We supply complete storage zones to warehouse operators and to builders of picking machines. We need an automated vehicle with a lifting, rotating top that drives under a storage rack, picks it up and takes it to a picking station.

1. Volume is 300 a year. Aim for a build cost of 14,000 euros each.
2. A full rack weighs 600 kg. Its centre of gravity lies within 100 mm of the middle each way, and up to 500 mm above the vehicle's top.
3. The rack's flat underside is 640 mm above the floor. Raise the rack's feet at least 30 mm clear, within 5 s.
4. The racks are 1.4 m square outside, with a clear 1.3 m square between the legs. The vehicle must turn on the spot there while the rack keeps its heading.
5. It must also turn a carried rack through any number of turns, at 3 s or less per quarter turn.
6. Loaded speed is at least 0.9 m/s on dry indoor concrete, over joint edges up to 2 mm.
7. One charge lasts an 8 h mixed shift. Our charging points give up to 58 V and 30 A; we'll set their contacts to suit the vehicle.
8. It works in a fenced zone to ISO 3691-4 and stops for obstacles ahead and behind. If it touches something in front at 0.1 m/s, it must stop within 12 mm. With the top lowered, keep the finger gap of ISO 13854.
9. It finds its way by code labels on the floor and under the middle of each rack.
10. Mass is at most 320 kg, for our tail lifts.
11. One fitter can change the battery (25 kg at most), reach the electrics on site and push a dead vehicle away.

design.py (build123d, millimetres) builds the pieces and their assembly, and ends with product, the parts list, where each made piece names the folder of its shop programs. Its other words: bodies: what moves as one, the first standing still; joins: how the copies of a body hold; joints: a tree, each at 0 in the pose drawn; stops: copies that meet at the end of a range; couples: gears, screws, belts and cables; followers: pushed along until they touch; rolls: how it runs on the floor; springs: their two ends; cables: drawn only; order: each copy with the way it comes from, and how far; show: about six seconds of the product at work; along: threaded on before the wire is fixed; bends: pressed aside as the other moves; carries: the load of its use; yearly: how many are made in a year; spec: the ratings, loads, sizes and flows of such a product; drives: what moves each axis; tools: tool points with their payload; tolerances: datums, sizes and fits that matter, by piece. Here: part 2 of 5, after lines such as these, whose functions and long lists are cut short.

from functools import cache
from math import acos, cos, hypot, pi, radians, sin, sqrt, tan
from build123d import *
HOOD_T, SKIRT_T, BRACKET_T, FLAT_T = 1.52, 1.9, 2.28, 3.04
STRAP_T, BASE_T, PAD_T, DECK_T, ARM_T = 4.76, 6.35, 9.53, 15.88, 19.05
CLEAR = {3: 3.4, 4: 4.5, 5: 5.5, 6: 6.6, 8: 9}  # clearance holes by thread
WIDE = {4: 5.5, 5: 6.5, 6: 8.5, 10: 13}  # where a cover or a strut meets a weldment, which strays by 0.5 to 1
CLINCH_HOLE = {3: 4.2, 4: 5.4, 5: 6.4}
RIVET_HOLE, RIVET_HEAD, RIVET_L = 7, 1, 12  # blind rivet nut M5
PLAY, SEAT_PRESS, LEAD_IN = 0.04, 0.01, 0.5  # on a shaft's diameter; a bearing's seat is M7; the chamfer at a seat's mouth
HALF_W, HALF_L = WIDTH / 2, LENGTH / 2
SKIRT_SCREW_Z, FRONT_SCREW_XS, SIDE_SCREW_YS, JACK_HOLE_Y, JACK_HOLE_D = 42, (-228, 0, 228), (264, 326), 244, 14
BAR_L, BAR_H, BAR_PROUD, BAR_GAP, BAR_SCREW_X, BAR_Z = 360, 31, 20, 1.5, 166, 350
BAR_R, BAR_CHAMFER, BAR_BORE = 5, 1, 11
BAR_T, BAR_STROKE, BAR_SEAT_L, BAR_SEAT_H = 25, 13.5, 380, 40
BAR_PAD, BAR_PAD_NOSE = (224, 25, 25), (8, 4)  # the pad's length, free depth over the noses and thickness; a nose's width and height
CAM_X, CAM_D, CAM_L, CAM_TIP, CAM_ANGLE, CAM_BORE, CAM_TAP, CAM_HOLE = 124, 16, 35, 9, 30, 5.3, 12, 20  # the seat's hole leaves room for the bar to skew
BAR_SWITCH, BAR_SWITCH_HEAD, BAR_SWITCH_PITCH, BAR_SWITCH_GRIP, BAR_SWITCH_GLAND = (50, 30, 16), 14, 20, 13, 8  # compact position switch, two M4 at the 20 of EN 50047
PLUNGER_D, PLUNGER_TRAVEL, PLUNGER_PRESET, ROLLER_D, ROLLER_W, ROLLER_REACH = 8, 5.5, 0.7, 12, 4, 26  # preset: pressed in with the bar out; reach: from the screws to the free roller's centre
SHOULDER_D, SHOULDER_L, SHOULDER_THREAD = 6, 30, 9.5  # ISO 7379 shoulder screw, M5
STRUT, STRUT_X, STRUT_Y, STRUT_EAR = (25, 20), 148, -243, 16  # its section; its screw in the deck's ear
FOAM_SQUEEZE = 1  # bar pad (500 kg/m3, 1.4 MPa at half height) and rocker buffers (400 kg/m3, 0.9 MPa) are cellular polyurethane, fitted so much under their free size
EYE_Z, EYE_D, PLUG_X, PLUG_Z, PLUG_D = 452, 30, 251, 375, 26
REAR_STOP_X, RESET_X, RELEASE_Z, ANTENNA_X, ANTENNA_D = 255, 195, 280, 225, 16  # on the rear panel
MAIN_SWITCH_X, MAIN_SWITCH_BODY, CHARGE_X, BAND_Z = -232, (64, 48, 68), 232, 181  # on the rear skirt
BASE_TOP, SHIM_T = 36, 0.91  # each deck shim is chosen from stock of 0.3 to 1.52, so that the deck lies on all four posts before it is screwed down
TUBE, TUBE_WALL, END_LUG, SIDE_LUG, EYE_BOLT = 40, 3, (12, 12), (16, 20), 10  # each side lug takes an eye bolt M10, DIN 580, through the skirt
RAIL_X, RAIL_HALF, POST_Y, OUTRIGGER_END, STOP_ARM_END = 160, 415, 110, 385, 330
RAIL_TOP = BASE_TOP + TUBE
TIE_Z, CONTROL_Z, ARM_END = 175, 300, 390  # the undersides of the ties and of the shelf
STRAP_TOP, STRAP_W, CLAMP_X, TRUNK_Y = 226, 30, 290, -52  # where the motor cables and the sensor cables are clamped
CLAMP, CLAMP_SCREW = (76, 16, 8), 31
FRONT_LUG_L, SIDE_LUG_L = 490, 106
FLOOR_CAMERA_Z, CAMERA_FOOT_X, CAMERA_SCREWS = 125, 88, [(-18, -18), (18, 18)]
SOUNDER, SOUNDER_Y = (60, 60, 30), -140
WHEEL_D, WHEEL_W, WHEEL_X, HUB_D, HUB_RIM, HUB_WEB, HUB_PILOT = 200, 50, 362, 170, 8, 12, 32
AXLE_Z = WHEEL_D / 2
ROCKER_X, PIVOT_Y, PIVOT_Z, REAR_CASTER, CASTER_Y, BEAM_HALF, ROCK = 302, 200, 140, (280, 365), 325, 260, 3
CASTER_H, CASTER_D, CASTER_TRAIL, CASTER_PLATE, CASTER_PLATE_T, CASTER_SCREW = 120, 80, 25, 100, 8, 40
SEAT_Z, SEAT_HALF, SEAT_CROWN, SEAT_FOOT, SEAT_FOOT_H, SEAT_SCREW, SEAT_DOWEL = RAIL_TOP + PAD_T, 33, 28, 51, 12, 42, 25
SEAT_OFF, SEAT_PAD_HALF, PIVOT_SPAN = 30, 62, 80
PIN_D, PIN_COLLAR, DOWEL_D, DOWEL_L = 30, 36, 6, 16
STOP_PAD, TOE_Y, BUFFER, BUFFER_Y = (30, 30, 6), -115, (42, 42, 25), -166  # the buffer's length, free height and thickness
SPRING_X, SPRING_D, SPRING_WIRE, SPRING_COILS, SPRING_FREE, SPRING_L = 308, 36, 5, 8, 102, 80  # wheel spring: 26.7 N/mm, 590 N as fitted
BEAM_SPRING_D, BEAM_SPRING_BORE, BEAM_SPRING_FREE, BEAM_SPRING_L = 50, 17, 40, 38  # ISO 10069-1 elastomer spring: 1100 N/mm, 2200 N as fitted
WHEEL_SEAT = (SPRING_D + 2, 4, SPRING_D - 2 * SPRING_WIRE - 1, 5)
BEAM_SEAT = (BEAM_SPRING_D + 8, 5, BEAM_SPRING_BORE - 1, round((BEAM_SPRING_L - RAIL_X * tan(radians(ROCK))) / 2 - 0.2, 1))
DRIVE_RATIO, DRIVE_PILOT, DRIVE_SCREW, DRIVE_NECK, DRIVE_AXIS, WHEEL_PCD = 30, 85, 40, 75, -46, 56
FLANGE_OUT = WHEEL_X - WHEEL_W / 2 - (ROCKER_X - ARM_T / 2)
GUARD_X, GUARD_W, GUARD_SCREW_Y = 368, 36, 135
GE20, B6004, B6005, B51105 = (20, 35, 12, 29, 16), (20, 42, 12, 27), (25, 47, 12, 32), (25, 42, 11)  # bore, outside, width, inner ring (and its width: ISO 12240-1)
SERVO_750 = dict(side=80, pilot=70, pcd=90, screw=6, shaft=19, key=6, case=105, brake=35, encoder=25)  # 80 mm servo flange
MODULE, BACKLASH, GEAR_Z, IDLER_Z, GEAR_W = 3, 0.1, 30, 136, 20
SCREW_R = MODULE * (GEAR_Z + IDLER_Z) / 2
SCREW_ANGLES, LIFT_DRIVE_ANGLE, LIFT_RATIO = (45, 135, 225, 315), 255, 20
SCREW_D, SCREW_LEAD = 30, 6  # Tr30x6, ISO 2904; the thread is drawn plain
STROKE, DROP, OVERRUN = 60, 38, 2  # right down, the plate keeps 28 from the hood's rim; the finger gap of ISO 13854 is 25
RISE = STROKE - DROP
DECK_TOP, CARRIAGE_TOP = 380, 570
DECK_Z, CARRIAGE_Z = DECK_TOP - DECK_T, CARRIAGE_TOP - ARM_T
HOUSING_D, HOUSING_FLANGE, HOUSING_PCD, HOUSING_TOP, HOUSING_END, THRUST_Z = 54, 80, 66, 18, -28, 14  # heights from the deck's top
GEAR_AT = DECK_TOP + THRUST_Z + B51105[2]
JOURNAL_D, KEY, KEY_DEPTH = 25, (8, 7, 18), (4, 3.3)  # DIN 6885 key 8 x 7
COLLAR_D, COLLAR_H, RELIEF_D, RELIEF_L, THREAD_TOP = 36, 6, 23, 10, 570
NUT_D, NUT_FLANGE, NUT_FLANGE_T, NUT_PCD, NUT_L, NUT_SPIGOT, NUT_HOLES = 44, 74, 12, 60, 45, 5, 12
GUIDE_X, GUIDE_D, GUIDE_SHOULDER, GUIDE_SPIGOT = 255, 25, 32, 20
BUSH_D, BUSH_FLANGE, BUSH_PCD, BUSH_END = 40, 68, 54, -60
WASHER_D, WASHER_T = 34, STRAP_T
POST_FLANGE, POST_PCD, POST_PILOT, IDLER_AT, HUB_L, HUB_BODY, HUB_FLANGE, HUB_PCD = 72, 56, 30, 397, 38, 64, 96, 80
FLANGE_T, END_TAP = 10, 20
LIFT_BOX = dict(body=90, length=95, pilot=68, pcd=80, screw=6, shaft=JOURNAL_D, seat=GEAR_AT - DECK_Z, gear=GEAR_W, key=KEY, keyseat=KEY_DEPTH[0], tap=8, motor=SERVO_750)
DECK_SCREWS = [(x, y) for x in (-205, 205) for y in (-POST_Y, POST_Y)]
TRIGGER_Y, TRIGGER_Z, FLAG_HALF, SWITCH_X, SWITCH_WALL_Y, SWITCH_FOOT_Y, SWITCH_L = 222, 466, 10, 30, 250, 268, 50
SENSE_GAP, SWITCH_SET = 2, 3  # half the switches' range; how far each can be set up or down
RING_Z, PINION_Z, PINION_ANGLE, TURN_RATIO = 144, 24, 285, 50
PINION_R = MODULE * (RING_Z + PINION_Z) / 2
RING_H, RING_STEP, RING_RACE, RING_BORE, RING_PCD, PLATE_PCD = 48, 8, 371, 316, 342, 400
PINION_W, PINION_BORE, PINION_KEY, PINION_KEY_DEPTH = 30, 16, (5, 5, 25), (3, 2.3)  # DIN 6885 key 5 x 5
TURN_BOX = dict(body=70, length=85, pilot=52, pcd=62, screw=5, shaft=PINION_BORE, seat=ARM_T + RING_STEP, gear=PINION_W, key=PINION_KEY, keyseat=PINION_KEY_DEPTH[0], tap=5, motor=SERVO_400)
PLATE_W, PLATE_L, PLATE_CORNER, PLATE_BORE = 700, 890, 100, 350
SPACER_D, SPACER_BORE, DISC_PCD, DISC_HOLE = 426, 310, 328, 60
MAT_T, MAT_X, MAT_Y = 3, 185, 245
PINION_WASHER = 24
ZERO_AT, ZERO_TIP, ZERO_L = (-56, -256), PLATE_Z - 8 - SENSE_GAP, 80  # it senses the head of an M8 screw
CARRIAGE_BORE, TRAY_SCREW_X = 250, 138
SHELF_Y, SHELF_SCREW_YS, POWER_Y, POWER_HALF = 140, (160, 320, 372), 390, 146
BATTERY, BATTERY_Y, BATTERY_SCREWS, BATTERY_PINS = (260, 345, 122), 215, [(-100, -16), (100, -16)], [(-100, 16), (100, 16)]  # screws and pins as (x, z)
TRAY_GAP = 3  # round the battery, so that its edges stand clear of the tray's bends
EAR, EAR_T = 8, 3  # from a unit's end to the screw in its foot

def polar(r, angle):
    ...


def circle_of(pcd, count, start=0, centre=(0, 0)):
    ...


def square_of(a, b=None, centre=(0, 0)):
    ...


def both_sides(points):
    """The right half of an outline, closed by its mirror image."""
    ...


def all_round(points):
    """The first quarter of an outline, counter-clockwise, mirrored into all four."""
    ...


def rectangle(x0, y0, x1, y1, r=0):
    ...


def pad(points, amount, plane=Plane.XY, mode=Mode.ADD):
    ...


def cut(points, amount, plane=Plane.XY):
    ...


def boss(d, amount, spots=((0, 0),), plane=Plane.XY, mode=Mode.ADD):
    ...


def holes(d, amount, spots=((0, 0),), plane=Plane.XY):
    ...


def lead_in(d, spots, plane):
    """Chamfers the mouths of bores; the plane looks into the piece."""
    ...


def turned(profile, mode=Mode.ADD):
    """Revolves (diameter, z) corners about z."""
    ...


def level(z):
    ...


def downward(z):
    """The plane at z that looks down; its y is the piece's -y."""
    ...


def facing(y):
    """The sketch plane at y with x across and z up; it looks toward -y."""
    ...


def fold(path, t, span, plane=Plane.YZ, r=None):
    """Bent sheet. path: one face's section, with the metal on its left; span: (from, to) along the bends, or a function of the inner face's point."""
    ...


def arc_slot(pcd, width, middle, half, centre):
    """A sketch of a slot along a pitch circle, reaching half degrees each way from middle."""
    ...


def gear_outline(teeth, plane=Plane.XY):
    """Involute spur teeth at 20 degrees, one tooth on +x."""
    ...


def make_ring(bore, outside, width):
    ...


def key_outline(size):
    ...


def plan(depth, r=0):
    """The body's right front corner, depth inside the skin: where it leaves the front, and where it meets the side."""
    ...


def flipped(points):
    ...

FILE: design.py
def make_service_socket():  # with its cap on
    with BuildPart() as p:
        turned([(0, -30), (22, -30), (22, 0), (29, 0), (29, 3), (26, 3), (26, 12, 2), (0, 12)])
    return p.part


def make_main_knob():
    with BuildPart() as p:
        pad(rectangle(-24, -24, 24, 24, 4), 4)
        turned([(0, -22), (22, -22), (22, 4), (42, 4), (42, 9, 2), (0, 9)])
        pad(rectangle(-5, -19, 5, 19, 4), 11, level(9))
        pad(rectangle(-1.5, 0, 1.5, 12.8), -SKIRT_T)
    return p.part


def make_main_switch():  # locks on the knob's neck; the battery's pole has its covered terminals on the side, the charger's on top
    width, height, depth = MAIN_SWITCH_BODY
    with BuildPart() as p:
        pad(rectangle(-width / 2, -height / 2, width / 2, height / 2, 3), -depth, level(-SKIRT_T))
        holes(22, -22.5)
    return p.part


def make_eye():
    with BuildPart() as p:
        turned([(0, -36), (EYE_D, -36), (EYE_D, 0), (36, 0), (36, 3, 1), (24, 3), (20, 1), (8, 1), (8, 2), (0, 2.5)])
    return p.part


def make_antenna():
    with BuildPart() as p:
        turned([(0, -14), (ANTENNA_D, -14), (ANTENNA_D, 0), (50, 0), (46, 18, 6), (0, 18)])
    return p.part


def make_panel_nut(d):
    with BuildPart() as p:
        pad(circle_of(d + 11, 6), -5)
        holes(d, -5)
    return p.part


def make_blanking_plug():
    with BuildPart() as p:
        turned([(0, 1.5), (30, 1.5, 1), (30, 0), (PLUG_D, 0), (PLUG_D, -HOOD_T), (PLUG_D + 1, -HOOD_T - 0.2), (PLUG_D - 1, -7), (PLUG_D - 3, -7), (PLUG_D - 3, 0), (0, 0)])
    return p.part


BAR_SCREWS = [(s * BAR_SCREW_X, 0) for s in (-1, 1)]
BAR_PAD_FITTED = BAR_PAD[1] - FOAM_SQUEEZE
BAR_SEAT_DEPTH = BAR_T - BAR_PROUD + BAR_PAD_FITTED
BAR_BORE_DEPTH = BAR_T + BAR_PAD_FITTED - SHOULDER_L
STRUT_Z, STRUT_FRONT = DECK_Z - STRUT[1] / 2, BAR_SEAT_DEPTH + FLAT_T - HALF_L
STRUT_TAP = STRUT_Y - STRUT_FRONT
STRUT_L = STRUT_TAP + STRUT_EAR
STRUT_ENDS, STRUT_SCREWS = ([(s * STRUT_X, v) for s in (1, -1)] for v in (STRUT_Z - BAR_Z, STRUT_Y))
CAM_SPOTS = [(s * CAM_X, 0) for s in (1, -1)]
CAM_PROFILE = [(CAM_BORE, 0), (CAM_D, 0), (CAM_D, CAM_L - (CAM_D - CAM_TIP) / 2 / tan(radians(CAM_ANGLE))), (CAM_TIP, CAM_L), (CAM_BORE, CAM_L)]
ROLLER_DEPTH = BAR_PAD_FITTED + FLAT_T + BAR_SWITCH[2] / 2  # behind the bar
ROLLER_X = CAM_X - CAM_TIP / 2 - (CAM_L - ROLLER_DEPTH) * tan(radians(CAM_ANGLE)) - ROLLER_D / 2 / cos(radians(CAM_ANGLE))  # the roller rests on the cam's cone
BAR_SWITCH_X = ROLLER_X + PLUNGER_PRESET - ROLLER_REACH
BAR_SWITCH_HOLES = [(0, s * BAR_SWITCH_PITCH / 2) for s in (-1, 1)]
BAR_SWITCH_TAPS = square_of(BAR_SWITCH_X, BAR_SWITCH_PITCH / 2)
PLUNGER_AXIS = Plane((0, 0, BAR_SWITCH[2] / 2), (0, 1, 0), (1, 0, 0))
BAR_SWITCH_TAIL = BAR_SWITCH_HEAD - BAR_SWITCH[0]


def make_bar():
    with BuildPart() as p:
        pad(rectangle(-BAR_L / 2, -BAR_H / 2, BAR_L / 2, BAR_H / 2, BAR_R), BAR_T)
        chamfer(p.edges().group_by(Axis.Z)[-1], BAR_CHAMFER)
        holes(CLEAR[SHOULDER_D], BAR_T, BAR_SCREWS)
        holes(BAR_BORE, -BAR_BORE_DEPTH, BAR_SCREWS, level(BAR_T))
        holes(5, CAM_TAP, CAM_SPOTS)  # for the cams
    return p.part


def make_bar_cam():  # the bar's back on z = 0
    with BuildPart() as p:
        turned(CAM_PROFILE)
    return p.part


def make_bar_switch():  # it lies on z = 0, its screws on x = 0, the plunger toward +x
    _, width, height = BAR_SWITCH
    with BuildPart() as p:
        pad(rectangle(BAR_SWITCH_TAIL, -width / 2, BAR_SWITCH_HEAD, width / 2, 2), height)
        boss(10, -BAR_SWITCH_GLAND, plane=PLUNGER_AXIS.offset(BAR_SWITCH_TAIL))
        holes(PLUNGER_D + 0.1, BAR_SWITCH_HEAD + PLUNGER_TRAVEL, plane=PLUNGER_AXIS.offset(-PLUNGER_TRAVEL))
        holes(CLEAR[4], height, BAR_SWITCH_HOLES)
        holes(8, height, BAR_SWITCH_HOLES, level(BAR_SWITCH_GRIP))
    return p.part


def make_bar_switch_plunger():  # right out; its roller is drawn in one with it
    with BuildPart() as p:
        boss(PLUNGER_D, ROLLER_REACH + 2, plane=PLUNGER_AXIS)
        boss(ROLLER_D, ROLLER_W, [(ROLLER_REACH, BAR_SWITCH[2] / 2)], facing(ROLLER_W / 2))
    return p.part


def make_bar_pad():  # at its free size, its back on z = 0
    (length, depth, thickness), (width, height) = BAR_PAD, BAR_PAD_NOSE
    end = length / 2
    with BuildPart() as p:
        pad(both_sides([(end, 0), (end, depth, 1), (end - width, depth, 1), (end - width, depth - height, 1)]), thickness, facing(thickness / 2))
    return p.part


def make_foam_block(size):  # at its free size
    length, width, thickness = size
    with BuildPart() as p:
        pad(rectangle(-length / 2, -width / 2, length / 2, width / 2, 2), thickness)
    return p.part


def make_bar_seat():  # a channel welded behind the bar's window; the skin on z = 0
    half, web = BAR_SEAT_H / 2, -BAR_SEAT_DEPTH
    with BuildPart() as p:
        fold([(half, -HOOD_T), (half, web), (-half, web), (-half, -HOOD_T)], FLAT_T, (-BAR_SEAT_L / 2, BAR_SEAT_L / 2))
        holes(5, -FLAT_T, BAR_SCREWS, level(web))
        holes(WIDE[6], -FLAT_T, STRUT_ENDS, level(web))
        holes(CAM_HOLE, -FLAT_T, CAM_SPOTS, level(web))
        holes(4, -FLAT_T, BAR_SWITCH_TAPS, level(web))
    return p.part


def make_bar_strut():  # along x from its front end
    width, height = STRUT
    with BuildPart() as p:
        pad(rectangle(-width / 2, -height / 2, width / 2, height / 2), STRUT_L, Plane.YZ)
        holes(6, END_TAP, plane=Plane.YZ)
        holes(10, height, [(STRUT_TAP, 0)], level(-height / 2))
    return p.part


# ---------------------------------------------------------------- rack plate
PLATE_SCREWS = circle_of(PLATE_PCD, 8, 22.5)
DISC_SCREWS = circle_of(DISC_PCD, 4, 10)
PLATE_OUTLINE = all_round([(PLATE_W / 2, PLATE_L / 2 - PLATE_CORNER, 10), (PLATE_W / 2 - PLATE_CORNER, PLATE_L / 2, 10)])
SINK_D = 2.24 * 8  # ISO 10642 M8


def make_rack_plate():
    with BuildPart() as p:
        pad(PLATE_OUTLINE, DECK_T)
        holes(PLATE_BORE, DECK_T)
        holes(8, DECK_T, [ZERO_AT])  # takes the zero switch's target
        with Locations(*[(x, y, DECK_T) for x, y in PLATE_SCREWS]):
            CounterSinkHole(CLEAR[8] / 2, SINK_D / 2, counter_sink_angle=90)
    return p.part


def make_side_mat():
    x, y = PLATE_W / 2 - 5, PLATE_L / 2 - 5
    half = [(x, y - PLATE_CORNER + 3, 8), (x - PLATE_CORNER + 3, y, 8), (MAT_X, y, 8), (MAT_X, 125, 8), (260, 30, 8)]
    with BuildPart() as p:
        pad([*half, *[(a, -b, r) for a, b, r in reversed(half)]], MAT_T)
    return p.part


def make_end_mat():
    with BuildPart() as p:
        pad(both_sides([(MAT_X - 15, MAT_Y, 8), (MAT_X - 15, 365, 8), (MAT_X - 55, 400, 8)]), MAT_T)
    return p.part


def make_centre_cover():
    with BuildPart() as p:
        boss(PLATE_BORE - 4, HOOD_T)
        holes(DISC_HOLE, HOOD_T)
        holes(CLEAR[4], HOOD_T, DISC_SCREWS)
    return p.part


def make_pendant():  # the hand control that lies on the plate, with its coiled cord
    with BuildPart() as p:
        pad([(0, 0, 3), (135, 0, 3), (135, 56, 4), (35, 40), (0, 38, 4)], 96, Plane.YZ.offset(-48))
        cut(rectangle(-16, 9, 22, 32, 2), -0.6, facing(0))
        cut(rectangle(-36, 10, 36, 26, 2), 3, level(37.6))
        pad(rectangle(-48, -2, 48, 137, 2), 7)
        keypad = Plane((0, 35, 40), (1, 0, 0), (0, -16, 100))
        boss(13, 2.5, [(x, y) for x in (-27, 0, 27) for y in (14, 37, 60, 83)], keypad)
        cord = Plane((28, 142, 36), (1, 0, 0), (0, -1, 0))
        revolve(cord * Rot(90, 0, 0) * Pos(38, 0) * Face(Wire.make_circle(9)), Axis(cord.origin, cord.z_dir), 180)
        for angle in range(3, 180, 12):
            boss(25, 3.5, [(38, 0)], Plane(cord.location * Rot(0, 0, angle) * Rot(90, 0, 0)))
    return p.part


def make_hex_standoff():  # M5 x 16, male and female; it stands loose on the plate with the service gear
    with BuildPart() as p:
        pad(circle_of(8 / cos(pi / 6), 6), 16)
        turned([(0, 16), (5, 16), (5, 22.5), (4, 23), (0, 23)])
        holes(5, 10)
    return p.part


def make_switch_box():  # the service key box that stands on the plate
    with BuildPart() as p:
        pad(rectangle(-36, -47, 36, 47, 4), 58)
        pad(rectangle(-35, -46, 35, 46, 3), 59)
        pad(rectangle(-36, -47, 36, 47, 4), 3, level(59))
        chamfer(p.edges().group_by(Axis.Z)[-1], 1.5)
    return p.part


def make_box_lock():  # with its key and key ring; the box's foot on z = 0
    with BuildPart() as p:
        turned([(0, 62), (28, 62), (28, 76), (19, 78), (19, 86), (9, 87), (9, 92), (0, 92)])
        pad(rectangle(-8, 90, 8, 102, 5), 3, facing(1.5))
        with Locations(facing(0).location * Pos(-9, 99)):
            Torus(5, 0.7)
    return p.part


# ---------------------------------------------------------------- chassis
CAP_Z = DECK_Z - SHIM_T - PAD_T
CASTER_SPOTS = [REAR_CASTER, *flipped([REAR_CASTER]), (BEAM_HALF, -CASTER_Y), (-BEAM_HALF, -CASTER_Y)]
SIDE_LUG_Y, SIDE_LUG_DEPTH = (JACK_HOLE_Y + SIDE_SCREW_YS[1]) / 2, SKIRT_T + 0.05
GUARD_SCREWS = square_of(GUARD_X, GUARD_SCREW_Y)
CAMERA_FEET = [(s * CAMERA_FOOT_X, 0) for s in (-1, 1)]


def ears(size, centre=(0, 0)):
    """The two screws in the foot of a unit of that size."""
    return [(centre[0] + s * (size[0] / 2 + EAR), centre[1]) for s in (-1, 1)]


def make_base_plate():
    front, side = plan(SKIRT_T + 1.5, 15)
    rim, well, lug = WHEEL_X - WHEEL_W / 2 - 2.5, ROCKER_X - ARM_T / 2 + 2 * DRIVE_AXIS - 5, HALF_W - SIDE_LUG_DEPTH - SIDE_LUG[0]
    notch = [(side[0], -94, 3), (ROCKER_X - 16, -94, 12), (ROCKER_X - 16, -58, 12), (well, -58, 8), (well, 66, 8), (rim, 66, 3), (rim, 94, 2), (side[0], 94, 3)]
    with BuildPart() as p:
        pad(both_sides([front, side, *notch, (side[0], -side[1], 15), (front[0], -front[1], 15)]), BASE_T)
        holes(2 * CASTER_D, BASE_T, CASTER_SPOTS)
        holes(110, BASE_T)
        holes(10, BASE_T, [(0, SOUNDER_Y), *circle_of(36, 6, 0, (0, SOUNDER_Y))])
        for window in (rectangle(-125, PIVOT_Y + 35, 125, 400, 20), *[rectangle(s * 55, -215, s * 128, -65, 20) for s in (-1, 1)]):
            cut(window, BASE_T)
        for s, y in square_of(1, SIDE_LUG_Y):
            cut(rectangle(s * lug, y - SIDE_LUG_L / 2 - 0.3, s * HALF_W, y + SIDE_LUG_L / 2 + 0.3), BASE_T)
        holes(5, BASE_T, GUARD_SCREWS + CAMERA_FEET)
        holes(4, BASE_T, ears(SOUNDER, (0, SOUNDER_Y)))
    return p.part


TUBE_R = 4.5


def make_tube(length, nuts=()):
    """40 x 40 x 3 tube along x from 0, with holes for rivet nuts in its top wall."""
    half = TUBE / 2
    with BuildPart() as p:
        pad(rectangle(-half, -half, half, half, TUBE_R), length, Plane.YZ)
        cut(rectangle(TUBE_WALL - half, TUBE_WALL - half, half - TUBE_WALL, half - TUBE_WALL, TUBE_R - TUBE_WALL), length, Plane.YZ)
        if nuts:
            holes(RIVET_HOLE, half, [(x, 0) for x in nuts])
    return p.part


INNER_Y, OUTER_Y = POST_Y - TUBE / 2, POST_Y + TUBE / 2
TUBES = {"Rail": (2 * RAIL_HALF, ()), "Cross tube": (2 * RAIL_X - TUBE, ()), "Outrigger": (OUTRIGGER_END - RAIL_X - TUBE / 2, ()), "Post": (CAP_Z - RAIL_TOP, ()),
         "Stop arm": (STOP_ARM_END - RAIL_X - TUBE / 2, ()), "Tie": (2 * INNER_Y, ()), "Shelf arm": (ARM_END - OUTER_Y, [y - OUTER_Y for y in SHELF_SCREW_YS])}
FRONT_LUG_TAPS = [(5, [(FRONT_LUG_L / 2 + x, 0) for x in FRONT_SCREW_XS])]
SIDE_LUG_TAPS = [(d, [(SIDE_LUG_L / 2 + y - SIDE_LUG_Y, 0) for y in ys]) for d, ys in ((5, SIDE_SCREW_YS), (EYE_BOLT, [JACK_HOLE_Y]))]


def make_lug(section, length, taps):
    depth, height = section
    with BuildPart() as p:
        pad(rectangle(-depth / 2, -height / 2, depth / 2, height / 2), length, Plane.YZ)
        for d, spots in taps:
            holes(d, depth, spots, facing(depth / 2))
    return p.part


CAP_TAP = DECK_SCREWS[-1][0] - RAIL_X


def make_post_cap(t=PAD_T):
    with BuildPart() as p:
        pad(rectangle(-25, -25, CAP_TAP + 14, 25, 5), t)
        holes(8, t, [(CAP_TAP, 0)])
        holes(10, t)
    return p.part


def make_deck_shim():
    with BuildPart() as p:
        add(make_post_cap(SHIM_T))
        holes(CLEAR[8], SHIM_T, [(CAP_TAP, 0)])
    return p.part


CLAMP_SCREWS = [(s * CLAMP_SCREW, 0) for s in (-1, 1)]


def make_harness_strap():  # from the middle of its clamp
    with BuildPart() as p:
        root, tip = RAIL_X + TUBE / 2 - CLAMP_X, CLAMP[0] / 2 + 2
        pad([(root, -STRAP_W / 2), (tip, -STRAP_W / 2, 6), (tip, STRAP_W / 2, 6), (root, STRAP_W / 2)], STRAP_T)
        holes(4, STRAP_T, CLAMP_SCREWS)
    return p.part


SEAT_MID = SEAT_OFF + ARM_T / 2
PAD_DOWELS = [(SEAT_DOWEL, SEAT_MID), (-SEAT_DOWEL, -SEAT_MID)]


def make_seat_pad():  # all three are drilled after welding, from one jig, which sets the wheels' toe
    with BuildPart() as p:
        pad(all_round([(TUBE / 2 + 2, SEAT_OFF - 4, 6), (SEAT_FOOT + 2, SEAT_OFF - 4, 5), (SEAT_FOOT + 2, SEAT_PAD_HALF, 5)]), PAD_T)
        holes(8, PAD_T, square_of(SEAT_SCREW, SEAT_MID))
        holes(DOWEL_D, PAD_T, PAD_DOWELS)
    return p.part


def make_stop_pad():
    with BuildPart() as p:
        pad(rectangle(-STOP_PAD[0] / 2, -STOP_PAD[1] / 2, STOP_PAD[0] / 2, STOP_PAD[1] / 2, 3), STOP_PAD[2])
    return p.part


def make_battery_tray():  # the battery slides in between its sides until its pins stand in the front lip
    side, front, rear = BATTERY[0] / 2 + TRAY_GAP + BRACKET_T, -BATTERY[1] / 2 - TRAY_GAP - BRACKET_T, BATTERY[1] / 2 - BRACKET_T
    with BuildPart() as p:
        fold([(front, 32), (front, 0), (rear, 0), (rear, -24)], BRACKET_T, (8 - side, side - 8))
        fold([(-side, 18), (-side, 0), (side, 0), (side, 18)], BRACKET_T, (8 - rear, -front - 8), Plane.XZ)
        holes(11, -BRACKET_T, [(x, z + BRACKET_T) for x, z in BATTERY_PINS], facing(front))
        holes(CLINCH_HOLE[5], -BRACKET_T, [(x, z + BRACKET_T) for x, z in BATTERY_SCREWS], facing(rear))
        cut(rectangle(-90, -145, 90, 140, 15), BRACKET_T)
    return p.part


def make_wheel_guard():
    side = [(GUARD_SCREW_Y + 11, 0), (114, 0), (114, 120), (48, 186)]
    with BuildPart() as p:
        fold(flipped(side) + side[::-1], HOOD_T, (-GUARD_W / 2, GUARD_W / 2))
        holes(CLEAR[5], HOOD_T, [(0, s * GUARD_SCREW_Y) for s in (-1, 1)])
    return p.part


def make_camera_bridge():
    side = [(CAMERA_FOOT_X + 11, BASE_TOP), (64, BASE_TOP), (64, FLOOR_CAMERA_Z)]
    with BuildPart() as p:
        fold(flipped(side) + side[::-1], BRACKET_T, (-30, 30), Plane.XZ)
        holes(CLEAR[5], BRACKET_T, CAMERA_FEET, level(BASE_TOP))
        holes(CLEAR[4], BRACKET_T, CAMERA_SCREWS, level(FLOOR_CAMERA_Z))
        holes(18, BRACKET_T, plane=level(FLOOR_CAMERA_Z))
    return p.part


def make_camera():  # its back on z = 0
    with BuildPart() as p:
        pad(rectangle(-24, -24, 24, 24, 4), 36)
        turned([(0, -12), (14, -12), (14, 0), (40, 0), (40, 40), (28, 40), (28, 52), (22, 52), (22, 50), (0, 50)])
        holes(4, 9, CAMERA_SCREWS)
    return p.part


# ---------------------------------------------------------------- running gear
CASTER_TOP = CASTER_H + PAD_T
SEAT_FOOT_Y = SEAT_Z - PIVOT_Z
SEAT_SHOULDER, SEAT_POCKET, DOWEL_DEPTH, DOWEL_SLOT = GE20[1] - 4, (PIVOT_SPAN + GE20[2]) / 2 - SEAT_OFF, 9, (DOWEL_D + 0.06, 7.5)
GEARBOX_SCREWS = circle_of(2 * sqrt(2) * DRIVE_SCREW, 4, 45 - ROCK)  # the motor points up by the rocker's swing, so that it never dips below level
TOE_TOP, NOSE_Z, NOSE_Y = TIE_Z - SPRING_L - 2 * WHEEL_SEAT[1], BASE_TOP + BUFFER[1] - FOAM_SQUEEZE, BUFFER_Y - BUFFER[0] / 2 - 4
BEAM_SEAT_Z = RAIL_TOP + BEAM_SPRING_L + 2 * BEAM_SEAT[1]


def stop_face(pivot, middle, z, turn):
    """The two ends of the face that meets a stop pad at the height z when the arm has rocked by turn."""
    ends = [Vector(middle + s * (STOP_PAD[0] / 2 + 4) - pivot, z - PIVOT_Z).rotate(Axis.Z, -turn) for s in (-1, 1)]
    return [(pivot + end.X, PIVOT_Z + end.Y, 3) for end in ends]


def arm_bore(d, x, y):
    holes(d, ARM_T, [(x, y)], level(-ARM_T / 2))
    lead_in(d, [(x, y)], level(-ARM_T / 2))
    lead_in(d, [(x, -y)], downward(ARM_T / 2))


def make_rocker():  # x is the robot's y, y its height
    toe, crown, tail = stop_face(PIVOT_Y, TOE_Y, BASE_TOP + STOP_PAD[2], ROCK), stop_face(PIVOT_Y, 0, TIE_Z - STOP_PAD[2], -ROCK), REAR_CASTER[1]
    with BuildPart() as p:
        pad([(NOSE_Y, TOE_TOP, 2), (NOSE_Y, NOSE_Z, 2), (toe[0][0], NOSE_Z, 4), *toe, (-80, 58, 10), (-56, 46, 10), (50, 44, 10), (105, 96, 30), (PIVOT_Y + 25, PIVOT_Z - 30, 40), (tail - 56, CASTER_TOP, 4), (tail + 40, CASTER_TOP), (tail + 40, 146, 8),
             (PIVOT_Y, PIVOT_Z + 32, 120), (90, 150, 120), *crown[::-1], (-54, 157, 12), (-62, TOE_TOP, 20)], ARM_T, level(-ARM_T / 2))
        arm_bore(DRIVE_PILOT, 0, AXLE_Z)
        arm_bore(PIN_D, PIVOT_Y, PIVOT_Z)
        holes(CLEAR[8], ARM_T, [(x, AXLE_Z + y) for x, y in GEARBOX_SCREWS], level(-ARM_T / 2))
    return p.part


def make_caster_beam():
    land = [(RAIL_X + s * (BEAM_SEAT[0] / 2 + 4), BEAM_SEAT_Z, 6) for s in (-1, 1)]
    with BuildPart() as p:
        pad(both_sides([(90, PIVOT_Z - 32, 30), *land, (BEAM_HALF - 56, CASTER_TOP, 4), (BEAM_HALF + 40, CASTER_TOP), (BEAM_HALF + 40, 146, 8), (RAIL_X, 166, 120), (25, PIVOT_Z + 36, 60)]), ARM_T, level(-ARM_T / 2))
        arm_bore(PIN_D, 0, PIVOT_Z)
    return p.part


def spring_seat_profile(seat):
    flange, t, spigot, length = seat
    return [(0, 0), (flange, 0), (flange, t - 0.5), (flange - 1, t), (spigot, t), (spigot, t + length - 1), (spigot - 2, t + length), (0, t + length)]


def make_spring_seat(seat):  # its back on z = 0
    with BuildPart() as p:
        turned(spring_seat_profile(seat))
    return p.part


def make_wheel_spring():  # at its fitted length
    return make_ring(SPRING_D - 2 * SPRING_WIRE, SPRING_D, SPRING_L)


def make_beam_spring():  # at its fitted length; the screws of the beam's bearing seats draw it down
    return make_ring(BEAM_SPRING_BORE, BEAM_SPRING_D, BEAM_SPRING_L)


def make_caster_pad():
    half = CASTER_PLATE / 2 + 2
    with BuildPart() as p:
        pad(rectangle(-half, -half, half, half, 10), PAD_T)
        holes(8, PAD_T, square_of(CASTER_SCREW))
    return p.part


def seat_outline(foot):
    ledge = SEAT_FOOT_Y + SEAT_FOOT_H
    return both_sides([(SEAT_FOOT, foot), (SEAT_FOOT, ledge, 2), (SEAT_HALF, ledge, 1.5), (SEAT_CROWN, SEAT_CROWN, 14)])


def make_bearing_seat():  # the pivot on z, the bearing's pocket toward +z; its dowel lies in a slot, so the seat finds its own place along the pin
    width, depth = DOWEL_SLOT
    with BuildPart() as p:
        pad(seat_outline(SEAT_FOOT_Y), ARM_T)
        holes(SEAT_SHOULDER, ARM_T)
        holes(GE20[1] - SEAT_PRESS, -SEAT_POCKET, plane=level(ARM_T))
        lead_in(GE20[1], [(0, 0)], downward(ARM_T))
        holes(CLEAR[8], -SEAT_FOOT_H, [(s * SEAT_SCREW, ARM_T / 2) for s in (-1, 1)], facing(SEAT_FOOT_Y))
        cut(rectangle(SEAT_DOWEL - width / 2, SEAT_FOOT_Y, SEAT_DOWEL + width / 2, SEAT_FOOT_Y + depth), ARM_T)
    return p.part


# The pin goes into its arm up to the collar and is welded on both sides; its journals are masked for coating.
PIN_SHOULDER, PIN_END, PIN_JOURNAL = (PIVOT_SPAN - GE20[4]) / 2, (PIVOT_SPAN + GE20[4]) / 2, GE20[0] + 0.01
PIN_TIP = [(0, PIN_END), (PIN_JOURNAL - 2, PIN_END), (PIN_JOURNAL, PIN_END - 1), (PIN_JOURNAL, PIN_SHOULDER), (24, PIN_SHOULDER), (PIN_D - PLAY, PIN_SHOULDER - 8)]
PIN_PROFILE = [*PIN_TIP, (PIN_D - PLAY, ARM_T / 2 + 7), (PIN_COLLAR, ARM_T / 2 + 4), (PIN_COLLAR, ARM_T / 2), (PIN_D - PLAY, ARM_T / 2), *[(d, -z) for d, z in reversed(PIN_TIP)]]

def make_pivot_pin():
    with BuildPart() as p:
        turned(PIN_PROFILE)
    return p.part


def make_caster_plate():  # the floor on z = 0
    under = CASTER_H - CASTER_PLATE_T
    with BuildPart() as p:
        pad(rectangle(-CASTER_PLATE / 2, -CASTER_PLATE / 2, CASTER_PLATE / 2, CASTER_PLATE / 2, 10), CASTER_PLATE_T, level(under))
        turned([(0, 88), (30, 88), (30, 100), (72, 100), (72, under), (0, under)])
        holes(CLEAR[8], CASTER_PLATE_T, square_of(CASTER_SCREW), level(under))
    return p.part


def make_caster_fork():
    with BuildPart() as p:
        boss(70, 14, plane=level(85.95))
        pad([(-28, 86), (CASTER_TRAIL - 16, 24, 14), (CASTER_TRAIL + 18, 24, 14), (33, 86)], 12, Plane.YZ.offset(-6))
        holes(30.1, 13, plane=level(87.9))
        holes(16, 12, [(CASTER_TRAIL, CASTER_D / 2)], Plane.YZ.offset(-6))
    return p.part


def make_caster_wheels():
    half = [(0, 32), (26, 32), (26, 29), (62, 29), (62, 32), (CASTER_D, 32, 3), (CASTER_D, 7, 3), (26, 7), (26, 6.05), (15.9, 6.05)]
    with BuildPart() as p:
        turned(half + [(q[0], -q[1], *q[2:]) for q in reversed(half)])
    return p.part


HUB_OUT, HUB_IN = HUB_D - 0.06, HUB_D - 2 * HUB_RIM
WHEEL_HUB_PROFILE = [(HUB_PILOT, 1), (HUB_PILOT + 2, 0), (HUB_OUT - 2, 0), (HUB_OUT, 1), (HUB_OUT, WHEEL_W - 2), (HUB_OUT - 2, WHEEL_W), (HUB_IN + 2, WHEEL_W), (HUB_IN, WHEEL_W - 1), (HUB_IN, HUB_WEB + 3), (HUB_IN - 6, HUB_WEB), (HUB_PILOT, HUB_WEB)]
WHEEL_SCREWS = circle_of(WHEEL_PCD, 6)


def make_wheel_hub():
    with BuildPart() as p:
        turned(WHEEL_HUB_PROFILE)
        holes(CLEAR[8], HUB_WEB, WHEEL_SCREWS)
    return p.part


def make_tyre():
    with BuildPart() as p:
        turned([(HUB_D, 0), (WHEEL_D, 0, 4), (WHEEL_D, WHEEL_W, 4), (HUB_D, WHEEL_W)])
    return p.part


def motor_screws(motor):
    return circle_of(motor["pcd"], 4, 45)


def motor_seat(motor, plane):
    """A gearbox's input face: pilot, four threads and the seat of the input hub's bearing. The plane looks into the gearbox."""
    holes(motor["pilot"], 3.5, plane=plane)
    holes(motor["screw"], 14, motor_screws(motor), plane)
    holes(40.1, 12.1, plane=plane.offset(7.95))


DRIVE_INPUT = Plane((-DRIVE_NECK, 0, DRIVE_AXIS), (0, 1, 0), (1, 0, 0))


def make_drive_gearbox():  # its output face on z = 0, the motor toward -x
    half = SERVO_750["side"] / 2
    with BuildPart() as p:
        pad(rectangle(-50, -50, 50, 50, 8), 2 * DRIVE_AXIS)
        boss(DRIVE_PILOT - PLAY, 10)
        pad(rectangle(-half, -half, half, half, 5), DRIVE_NECK - 50, DRIVE_INPUT)
        holes(60.1, 95, plane=level(-85))
        holes(30.1, DRIVE_NECK, plane=DRIVE_INPUT)
        motor_seat(SERVO_750, DRIVE_INPUT)
        holes(8, -16, square_of(DRIVE_SCREW))
    return p.part


def make_drive_output():
    with BuildPart() as p:
        turned([(0, -84.95), (60, -84.95), (60, 10.05), (76, 10.05), (76, FLANGE_OUT), (HUB_PILOT - PLAY, FLANGE_OUT), (HUB_PILOT - PLAY, FLANGE_OUT + 7), (HUB_PILOT - 2, FLANGE_OUT + 8), (0, FLANGE_OUT + 8)])
        holes(8, -18, WHEEL_SCREWS, level(FLANGE_OUT))
    return p.part


def motor_key(motor):
    return rectangle(0, -motor["key"] / 2, motor["shaft"] / 2 + 2.5, motor["key"] / 2)


def make_input_hub(motor, length, sun=0):  # from the gearbox's input face on z = 0; sun: how far its sun gear reaches into the carrier
    with BuildPart() as p:
        turned([(motor["shaft"], 4), (30, 4), (30, 8), (40, 8), (40, 20), (30, 20), (30, length), *([(12, length), (12, length + sun), (0, length + sun)] if sun else [(0, length)]), (0, 36), (motor["shaft"], 36)])
        cut(motor_key(motor), 30, level(4))
    return p.part


def motor_section(motor):
    half, flat = motor["side"] / 2, motor["pcd"] / 2 - motor["screw"] - 0.5
    return all_round([(half, flat * sqrt(2) - half, 2), (flat * sqrt(2) - half, half, 2)])


def make_motor_stator(motor):  # its flange on z = 0, the shaft toward +z, the plugs toward +y
    half = motor["side"] / 2
    with BuildPart() as p:
        pad(rectangle(-half, -half, half, half, 5), -FLANGE_T)
        pad(motor_section(motor), -motor["case"])
        boss(motor["pilot"] - PLAY, 3)
        pad(rectangle(-11, half, 11, half + 16, 2), 26, level(4 - motor["case"]))
        holes(motor["shaft"] + 0.1, -motor["case"] - 3, plane=level(3))
        holes(1.1 * half + 1, 34 - motor["case"], plane=level(-20))
        holes(CLEAR[motor["screw"]], -FLANGE_T, motor_screws(motor))
    return p.part


def make_motor_rotor(motor):
    d, drum, tail = motor["shaft"], 0.55 * motor["side"], -motor["case"] - motor["brake"] - 10
    with BuildPart() as p:
        turned([(0, 33), (d - 1, 33), (d, 32.5), (d, -20.1), (drum, -20.1), (drum, 14.1 - motor["case"]), (d, 14.1 - motor["case"]), (d, tail), (0, tail)])
        pad(motor_key(motor), 22, level(8))
    return p.part


def make_motor_brake(motor):
    with BuildPart() as p:
        pad(motor_section(motor), -motor["brake"], level(-motor["case"]))
        holes(motor["shaft"] + 0.1, -motor["brake"], plane=level(-motor["case"]))
    return p.part


def make_motor_encoder(motor):
    half, front = motor["side"] / 2, level(-motor["case"] - motor["brake"])
    with BuildPart() as p:
        pad(motor_section(motor), -motor["encoder"], front)
        pad(rectangle(-9, half, 9, half + 12, 2), -18, front.offset(-2))
        holes(motor["shaft"] + 0.1, -11, plane=front)
    return p.part


# ---------------------------------------------------------------- lift; z = 0 is the deck's top where nothing else is said
SCREW_SPOTS = [polar(SCREW_R, a) for a in SCREW_ANGLES]
GUIDE_SPOTS = [(s * GUIDE_X, 0) for s in (1, -1)]
LIFT_DRIVE_AT, PINION_AT = polar(SCREW_R, LIFT_DRIVE_ANGLE), polar(PINION_R, PINION_ANGLE)
HOUSING_SCREWS = [q for spot in SCREW_SPOTS for q in circle_of(HOUSING_PCD, 4, 0, spot)]
NUT_SCREWS = [q for spot in SCREW_SPOTS for q in circle_of(NUT_PCD, 4, 0, spot)]
BUSH_SCREWS = [q for spot in GUIDE_SPOTS for q in circle_of(BUSH_PCD, 4, 0, spot)]
POST_SCREWS, IDLER_SCREWS = circle_of(POST_PCD, 4), circle_of(HUB_PCD, 4)
LIFT_BOX_SCREWS = circle_of(LIFT_BOX["pcd"], 4, LIFT_DRIVE_ANGLE + 45, LIFT_DRIVE_AT)
TURN_BOX_SCREWS = circle_of(TURN_BOX["pcd"], 4, PINION_ANGLE + 45, PINION_AT)
BRACKET_SCREWS = [(SWITCH_X + s * 20, SWITCH_FOOT_Y) for s in (-1, 1)]
TRIGGER_SCREWS = [(x, TRIGGER_Y - 20) for x in (-14, 4)]
RING_SCREWS, RING_DOWELS = circle_of(RING_PCD, 8, 22.5), circle_of(RING_PCD, 2, 270)
TRAY_SCREWS, TRUNK_SCREWS = [(s * TRAY_SCREW_X, 0) for s in (-1, 1)], [(x, TRUNK_Y) for x, _ in CLAMP_SCREWS]
DECK_BORES = [(HOUSING_D, SCREW_SPOTS), (BUSH_D, GUIDE_SPOTS), (POST_PILOT, [(0, 0)]), (LIFT_BOX["pilot"], [LIFT_DRIVE_AT])]
DECK_TAPS = [(6, HOUSING_SCREWS + BUSH_SCREWS + POST_SCREWS), (5, BRACKET_SCREWS), (4, TRUNK_SCREWS)]
DECK_HOLES = [(CLEAR[8], DECK_SCREWS), (CLEAR[6], LIFT_BOX_SCREWS), (WIDE[10], STRUT_SCREWS)]
CARRIAGE_BORES = [(NUT_D, SCREW_SPOTS), (GUIDE_SPIGOT, GUIDE_SPOTS), (TURN_BOX["pilot"], [PINION_AT])]
CARRIAGE_TAPS = [(8, RING_SCREWS), (5, TRIGGER_SCREWS + TRAY_SCREWS), (12, [ZERO_AT])]
CARRIAGE_HOLES = [(CLEAR[5], TURN_BOX_SCREWS), (16, DECK_SCREWS)]  # the deck's screws are reached through the carriage
# With the gears in mesh, each lift nut is turned up until it bears on the carriage, and then screwed tight: at any angle, four of its holes stand under the four slots.
NUT_SWING = 180 / NUT_HOLES


def make_lift_deck():  # its underside on z = 0
    right = [(224, -224, 46), (224, -75, 20), (298, -42, 25), (298, 42, 25), (224, 75, 20), (224, 224, 46)]
    ear = [(126, STRUT_Y - STRUT_EAR, 10), (STRUT_X + STRUT_EAR, STRUT_Y - STRUT_EAR, STRUT_EAR), (STRUT_X + STRUT_EAR, -224, 8)]
    with BuildPart() as p:
        pad([*right, (70, 224, 12), (70, 284, 10), (-10, 284, 10), (-10, 224, 12), *flipped(right[::-1]), *flipped(ear[::-1]), (-96, -296, 30), (-8, -296, 45), (-8, -192, 25), (126, -192, 12), *ear], DECK_T)
        holes(104, DECK_T, circle_of(246, 4))
        for d, spots in DECK_BORES + DECK_TAPS + DECK_HOLES:
            holes(d, DECK_T, spots)
        for d, spots in DECK_BORES:
            lead_in(d, [(x, -y) for x, y in spots], downward(DECK_T))
    return p.part


def carriage_blank():  # its underside on z = 0
    right = [(120, -292, 40), (128, -TRIGGER_Y, 8), (222, -TRIGGER_Y, 44), (226, -70, 20), (283, -25, 22), (283, 25, 22), (226, 70, 20), (222, TRIGGER_Y, 44)]
    with BuildPart() as p:
        pad([*right, *flipped(right[:1:-1]), (-105, -TRIGGER_Y, 20), (-80, -292, 25)], ARM_T)
        holes(CARRIAGE_BORE, ARM_T)
        for d, spots in CARRIAGE_BORES + CARRIAGE_TAPS + CARRIAGE_HOLES:
            holes(d, ARM_T, spots)
        holes(DOWEL_D, ARM_T, RING_DOWELS)
        for d, spots in CARRIAGE_BORES:
            lead_in(d, spots, Plane.XY)
    return p.part


def make_carriage():
    with BuildPart() as p:
        add(carriage_blank())
        extrude([arc_slot(NUT_PCD, CLEAR[6], angle, NUT_SWING, spot) for spot in SCREW_SPOTS for angle in range(0, 360, 90)], ARM_T, dir=(0, 0, 1), mode=Mode.SUBTRACT)
    return p.part


RADIAL_TOP = HOUSING_END + B6004[2]
HOUSING_PROFILE = [(B6004[1] + 1, HOUSING_END), (HOUSING_D - 2, HOUSING_END), (HOUSING_D - PLAY, HOUSING_END + 1), (HOUSING_D - PLAY, 0), (HOUSING_FLANGE, 0), (HOUSING_FLANGE, FLANGE_T - 1), (HOUSING_FLANGE - 2, FLANGE_T),
                   (52, FLANGE_T), (52, HOUSING_TOP - 1), (50, HOUSING_TOP), (B51105[1] + 0.2, HOUSING_TOP), (B51105[1] + 0.2, THRUST_Z), (28, THRUST_Z), (28, 2), (B6004[1] - 6, 2), (B6004[1] - 6, RADIAL_TOP + 0.3), (B6004[1] - SEAT_PRESS, RADIAL_TOP + 0.3), (B6004[1] - SEAT_PRESS, HOUSING_END + LEAD_IN)]


def make_screw_housing():
    with BuildPart() as p:
        turned(HOUSING_PROFILE)
        holes(CLEAR[6], FLANGE_T, circle_of(HOUSING_PCD, 4))
    return p.part


def make_thrust_race(upper):  # the upper one carries the balls and their cage
    bore, outside, width = B51105
    with BuildPart() as p:
        turned([(bore, width), (outside - 0.2, width), (outside - 0.2, 8), (39, 8), (39, 3.05), (28, 3.05), (28, 8), (bore, 8)] if upper else rectangle(bore + 1, 0, outside, 3))
    return p.part


GEAR_ON, SCREW_END, SCREW_TOP = GEAR_AT - DECK_TOP, HOUSING_END + 0.5, THREAD_TOP - DECK_TOP
COLLAR_Z = GEAR_ON + GEAR_W
THREAD_Z = COLLAR_Z + COLLAR_H + RELIEF_L
SCREW_PROFILE = [(0, SCREW_END), (B6004[0] - 2, SCREW_END), (B6004[0] + 0.01, SCREW_END + 1), (B6004[0] + 0.01, RADIAL_TOP), (JOURNAL_D - 1, RADIAL_TOP), (JOURNAL_D + 0.01, RADIAL_TOP + 1), (JOURNAL_D + 0.01, COLLAR_Z), (COLLAR_D, COLLAR_Z),
                 (COLLAR_D, COLLAR_Z + COLLAR_H), (RELIEF_D, COLLAR_Z + COLLAR_H), (RELIEF_D, THREAD_Z), (SCREW_D, THREAD_Z), (SCREW_D, SCREW_TOP - 3.5), (RELIEF_D, SCREW_TOP), (0, SCREW_TOP)]


def keyseat(d, size, depth, z):
    """The plane of a keyseat's floor on +x of a shaft, y along the shaft."""
    return Plane((d / 2 - depth, 0, z), (0, 1, 0), (1, 0, 0))


SCREW_KEYSEAT = keyseat(JOURNAL_D, KEY, KEY_DEPTH[0], GEAR_ON + GEAR_W / 2)


def make_lift_screw():
    with BuildPart() as p:
        turned(SCREW_PROFILE)
        holes(8, END_TAP, plane=level(SCREW_END))
        cut(key_outline(KEY), 8, SCREW_KEYSEAT)
    return p.part


NUT_PROFILE = [(SCREW_D, -NUT_L), (NUT_D - 2, -NUT_L), (NUT_D, 1 - NUT_L), (NUT_D, -NUT_FLANGE_T), (NUT_FLANGE, -NUT_FLANGE_T), (NUT_FLANGE, 0), (NUT_D - PLAY, 0), (NUT_D - PLAY, NUT_SPIGOT - 1), (NUT_D - 2, NUT_SPIGOT), (SCREW_D, NUT_SPIGOT)]


def make_lift_nut():  # the carriage's underside on z = 0
    with BuildPart() as p:
        turned(NUT_PROFILE)
        holes(6, -NUT_FLANGE_T, circle_of(NUT_PCD, NUT_HOLES))
    return p.part


def make_keyed_gear(teeth, width, bore, key, depth):  # the keyway's corners have the radius of DIN 6885, 0.25, and are drawn sharp
    with BuildPart() as p:
        extrude(gear_outline(teeth), width, dir=(0, 0, 1))
        turned([(0, 0), (bore + 1, 0), (bore, 0.5), (bore, width - 0.5), (bore + 1, width), (0, width)], Mode.SUBTRACT)
        cut(rectangle(0, -key[0] / 2, bore / 2 + depth, key[0] / 2), width)
    return p.part


def make_lift_gear():
    return make_keyed_gear(GEAR_Z, GEAR_W, JOURNAL_D, KEY, KEY_DEPTH[1])


def make_pinion():
    return make_keyed_gear(PINION_Z, PINION_W, PINION_BORE, PINION_KEY, PINION_KEY_DEPTH[1])


def idler_windows():
    for angle in range(0, 360, 60):
        cut([(*polar(54, -18), 6), (*polar(189, -26.5), 8), *[(*polar(189, a), 100) for a in (-13, 0, 13)], (*polar(189, 26.5), 8), (*polar(54, 18), 6)], DECK_T, Plane.XY.rotated((0, 0, angle)))


def make_idler_gear():
    with BuildPart() as p:
        extrude(gear_outline(IDLER_Z), DECK_T, dir=(0, 0, 1))
        idler_windows()
        holes(HUB_BODY, DECK_T)
        holes(CLEAR[6], DECK_T, IDLER_SCREWS)
    return p.part


HUB_ON = IDLER_AT - DECK_TOP
IDLER_POST_PROFILE = [(0, -8), (POST_PILOT - 2, -8), (POST_PILOT - PLAY, -7), (POST_PILOT - PLAY, 0), (POST_FLANGE, 0), (POST_FLANGE, FLANGE_T - 1), (POST_FLANGE - 2, FLANGE_T), (31, FLANGE_T), (31, HUB_ON),
                      (B6005[0] + 0.01, HUB_ON), (B6005[0] + 0.01, HUB_ON + HUB_L - 1.5), (B6005[0] - 2, HUB_ON + HUB_L - 0.5), (0, HUB_ON + HUB_L - 0.5)]
HUB_SEAT = B6005[1] - SEAT_PRESS
IDLER_HUB_PROFILE = [(B6005[1] + 1, 0), (HUB_FLANGE, 0), (HUB_FLANGE, FLANGE_T), (HUB_BODY - PLAY, FLANGE_T), (HUB_BODY - PLAY, HUB_L - 1), (HUB_BODY - 2, HUB_L), (B6005[1] + 1, HUB_L), (HUB_SEAT, HUB_L - LEAD_IN),
                     (HUB_SEAT, HUB_L - B6005[2] - 0.3), (B6005[1] - 6, HUB_L - B6005[2] - 0.3), (B6005[1] - 6, B6005[2]), (HUB_SEAT, B6005[2]), (HUB_SEAT, LEAD_IN)]
SLEEVE = (B6005[0] + 0.2, 31, HUB_L - 2 * B6005[2])


def make_idler_post():
    with BuildPart() as p:
        turned(IDLER_POST_PROFILE)
        holes(8, -END_TAP, plane=level(HUB_ON + HUB_L - 0.5))
        holes(CLEAR[6], FLANGE_T, POST_SCREWS)
    return p.part


def make_idler_hub():
    with BuildPart() as p:
        turned(IDLER_HUB_PROFILE)
        holes(6, FLANGE_T, IDLER_SCREWS)
    return p.part


def make_idler_sleeve():
    return make_ring(*SLEEVE)


def make_end_washer():
    return make_ring(CLEAR[8], WASHER_D, WASHER_T)


def make_pinion_washer():
    return make_ring(CLEAR[5], PINION_WASHER, FLAT_T)


BUSH_PROFILE = [(GUIDE_D, BUSH_END), (BUSH_D - 2, BUSH_END), (BUSH_D - PLAY, BUSH_END + 1), (BUSH_D - PLAY, 0), (BUSH_FLANGE, 0), (BUSH_FLANGE, FLANGE_T), (GUIDE_D + 1, FLANGE_T), (GUIDE_D, FLANGE_T - 0.5)]
ROD_END, ROD_STOP, ROD_SEAT, ROD_TOP = BUSH_END - RISE - OVERRUN, FLANGE_T + DROP + OVERRUN, CARRIAGE_Z - DECK_TOP, CARRIAGE_TOP - DECK_TOP - 0.5
ROD_PROFILE = [(0, ROD_END), (GUIDE_D - 2, ROD_END), (GUIDE_D - 0.08, ROD_END + 1), (GUIDE_D - 0.08, ROD_STOP), (GUIDE_SHOULDER, ROD_STOP), (GUIDE_SHOULDER, ROD_SEAT),
               (GUIDE_SPIGOT - PLAY, ROD_SEAT), (GUIDE_SPIGOT - PLAY, ROD_TOP - 1), (GUIDE_SPIGOT - 2, ROD_TOP), (0, ROD_TOP)]


def make_guide_bush():
    with BuildPart() as p:
        turned(BUSH_PROFILE)
        holes(CLEAR[6], FLANGE_T, circle_of(BUSH_PCD, 4))
    return p.part


def make_guide_rod():
    with BuildPart() as p:
        turned(ROD_PROFILE)
        holes(8, END_TAP, plane=level(ROD_END))
        holes(8, -END_TAP, plane=level(ROD_TOP))
    return p.part


def box_keyseat(box):
    return keyseat(box["shaft"], box["key"], box["keyseat"], box["seat"] + box["gear"] / 2)


def make_planetary_case(box):  # its output face on z = 0
    half, back = box["motor"]["side"] / 2, level(-box["length"])
    with BuildPart() as p:
        boss(box["body"], 16 - box["length"])
        pad(rectangle(-half, -half, half, half, 5), 16, back)
        boss(box["pilot"] - PLAY, 12)
        holes(30.1, box["length"], plane=back)
        holes(box["shaft"] + 6.1, 12 + 45, plane=level(-45))
        holes(box["pilot"] + 0.1, 25.1, plane=level(-45.05))
        motor_seat(box["motor"], back)
        holes(box["screw"], -14, circle_of(box["pcd"], 4, 45))
    return p.part


def make_planetary_output(box):  # the shaft is ordered to this length
    d, end = box["shaft"], box["seat"] + box["gear"] - 0.5
    with BuildPart() as p:
        turned([(0, -29), (12.2, -29), (12.2, -45), (box["pilot"], -45), (box["pilot"], -20), (d + 6, -20), (d + 6, box["seat"]), (d, box["seat"]), (d, end - 0.5), (d - 1, end), (0, end)])
        holes(box["tap"], -END_TAP, plane=level(end))
        cut(key_outline(box["key"]), 8, box_keyseat(box))
    return p.part


SWITCH_ZS = (TRIGGER_Z + RISE + FLAG_HALF, TRIGGER_Z - DROP - FLAG_HALF)  # each trips as the flag's edge reaches its middle


def make_switch_bracket():  # in the robot's frame
    with BuildPart() as p:
        fold([(SWITCH_WALL_Y, SWITCH_ZS[0] + 18), (SWITCH_WALL_Y, DECK_TOP), (SWITCH_FOOT_Y + 11, DECK_TOP)], BRACKET_T, (SWITCH_X - 30, SWITCH_X + 30))
        for z in SWITCH_ZS:
            cut(rectangle(SWITCH_X - 6.25, z - 6.25 - SWITCH_SET, SWITCH_X + 6.25, z + 6.25 + SWITCH_SET, 6.25), -5, facing(SWITCH_WALL_Y))
        holes(CLEAR[5], BRACKET_T, BRACKET_SCREWS, level(DECK_TOP))
    return p.part


def make_trigger_plate():  # in the robot's frame
    with BuildPart() as p:
        fold([(TRIGGER_Y, TRIGGER_Z - FLAG_HALF), (TRIGGER_Y, CARRIAGE_Z), (TRIGGER_Y - 32, CARRIAGE_Z)], BRACKET_T, (-24, SWITCH_X + 10))
        cut([(14, TRIGGER_Z + FLAG_HALF, 3), (60, TRIGGER_Z + FLAG_HALF), (60, CARRIAGE_Z + 1), (14, CARRIAGE_Z + 1)], 40, facing(TRIGGER_Y))
        holes(CLEAR[5], -BRACKET_T, TRIGGER_SCREWS, level(CARRIAGE_Z))
    return p.part


def make_inductive_switch(length):  # its face on z = 0
    with BuildPart() as p:
        turned([(0, 0), (10.5, 0), (10.5, -2), (12, -2), (12, -length), (0, -length)])
    return p.part


def make_camera_tray():
    with BuildPart() as p:
        pad(rectangle(-TRAY_SCREW_X - 10, -30, TRAY_SCREW_X + 10, 30, 12), BRACKET_T)
        holes(CLEAR[5], BRACKET_T, TRAY_SCREWS)
        holes(CLEAR[4], BRACKET_T, CAMERA_SCREWS)
        holes(18, BRACKET_T)
    return p.part


# ---------------------------------------------------------------- turntable; the carriage's top on z = 0
RING_RACEWAY = [(RING_RACE, 17), (RING_RACE + 14, 24), (RING_RACE, 31)]
RING_HEAD_Z = RING_H - RING_STEP - 9
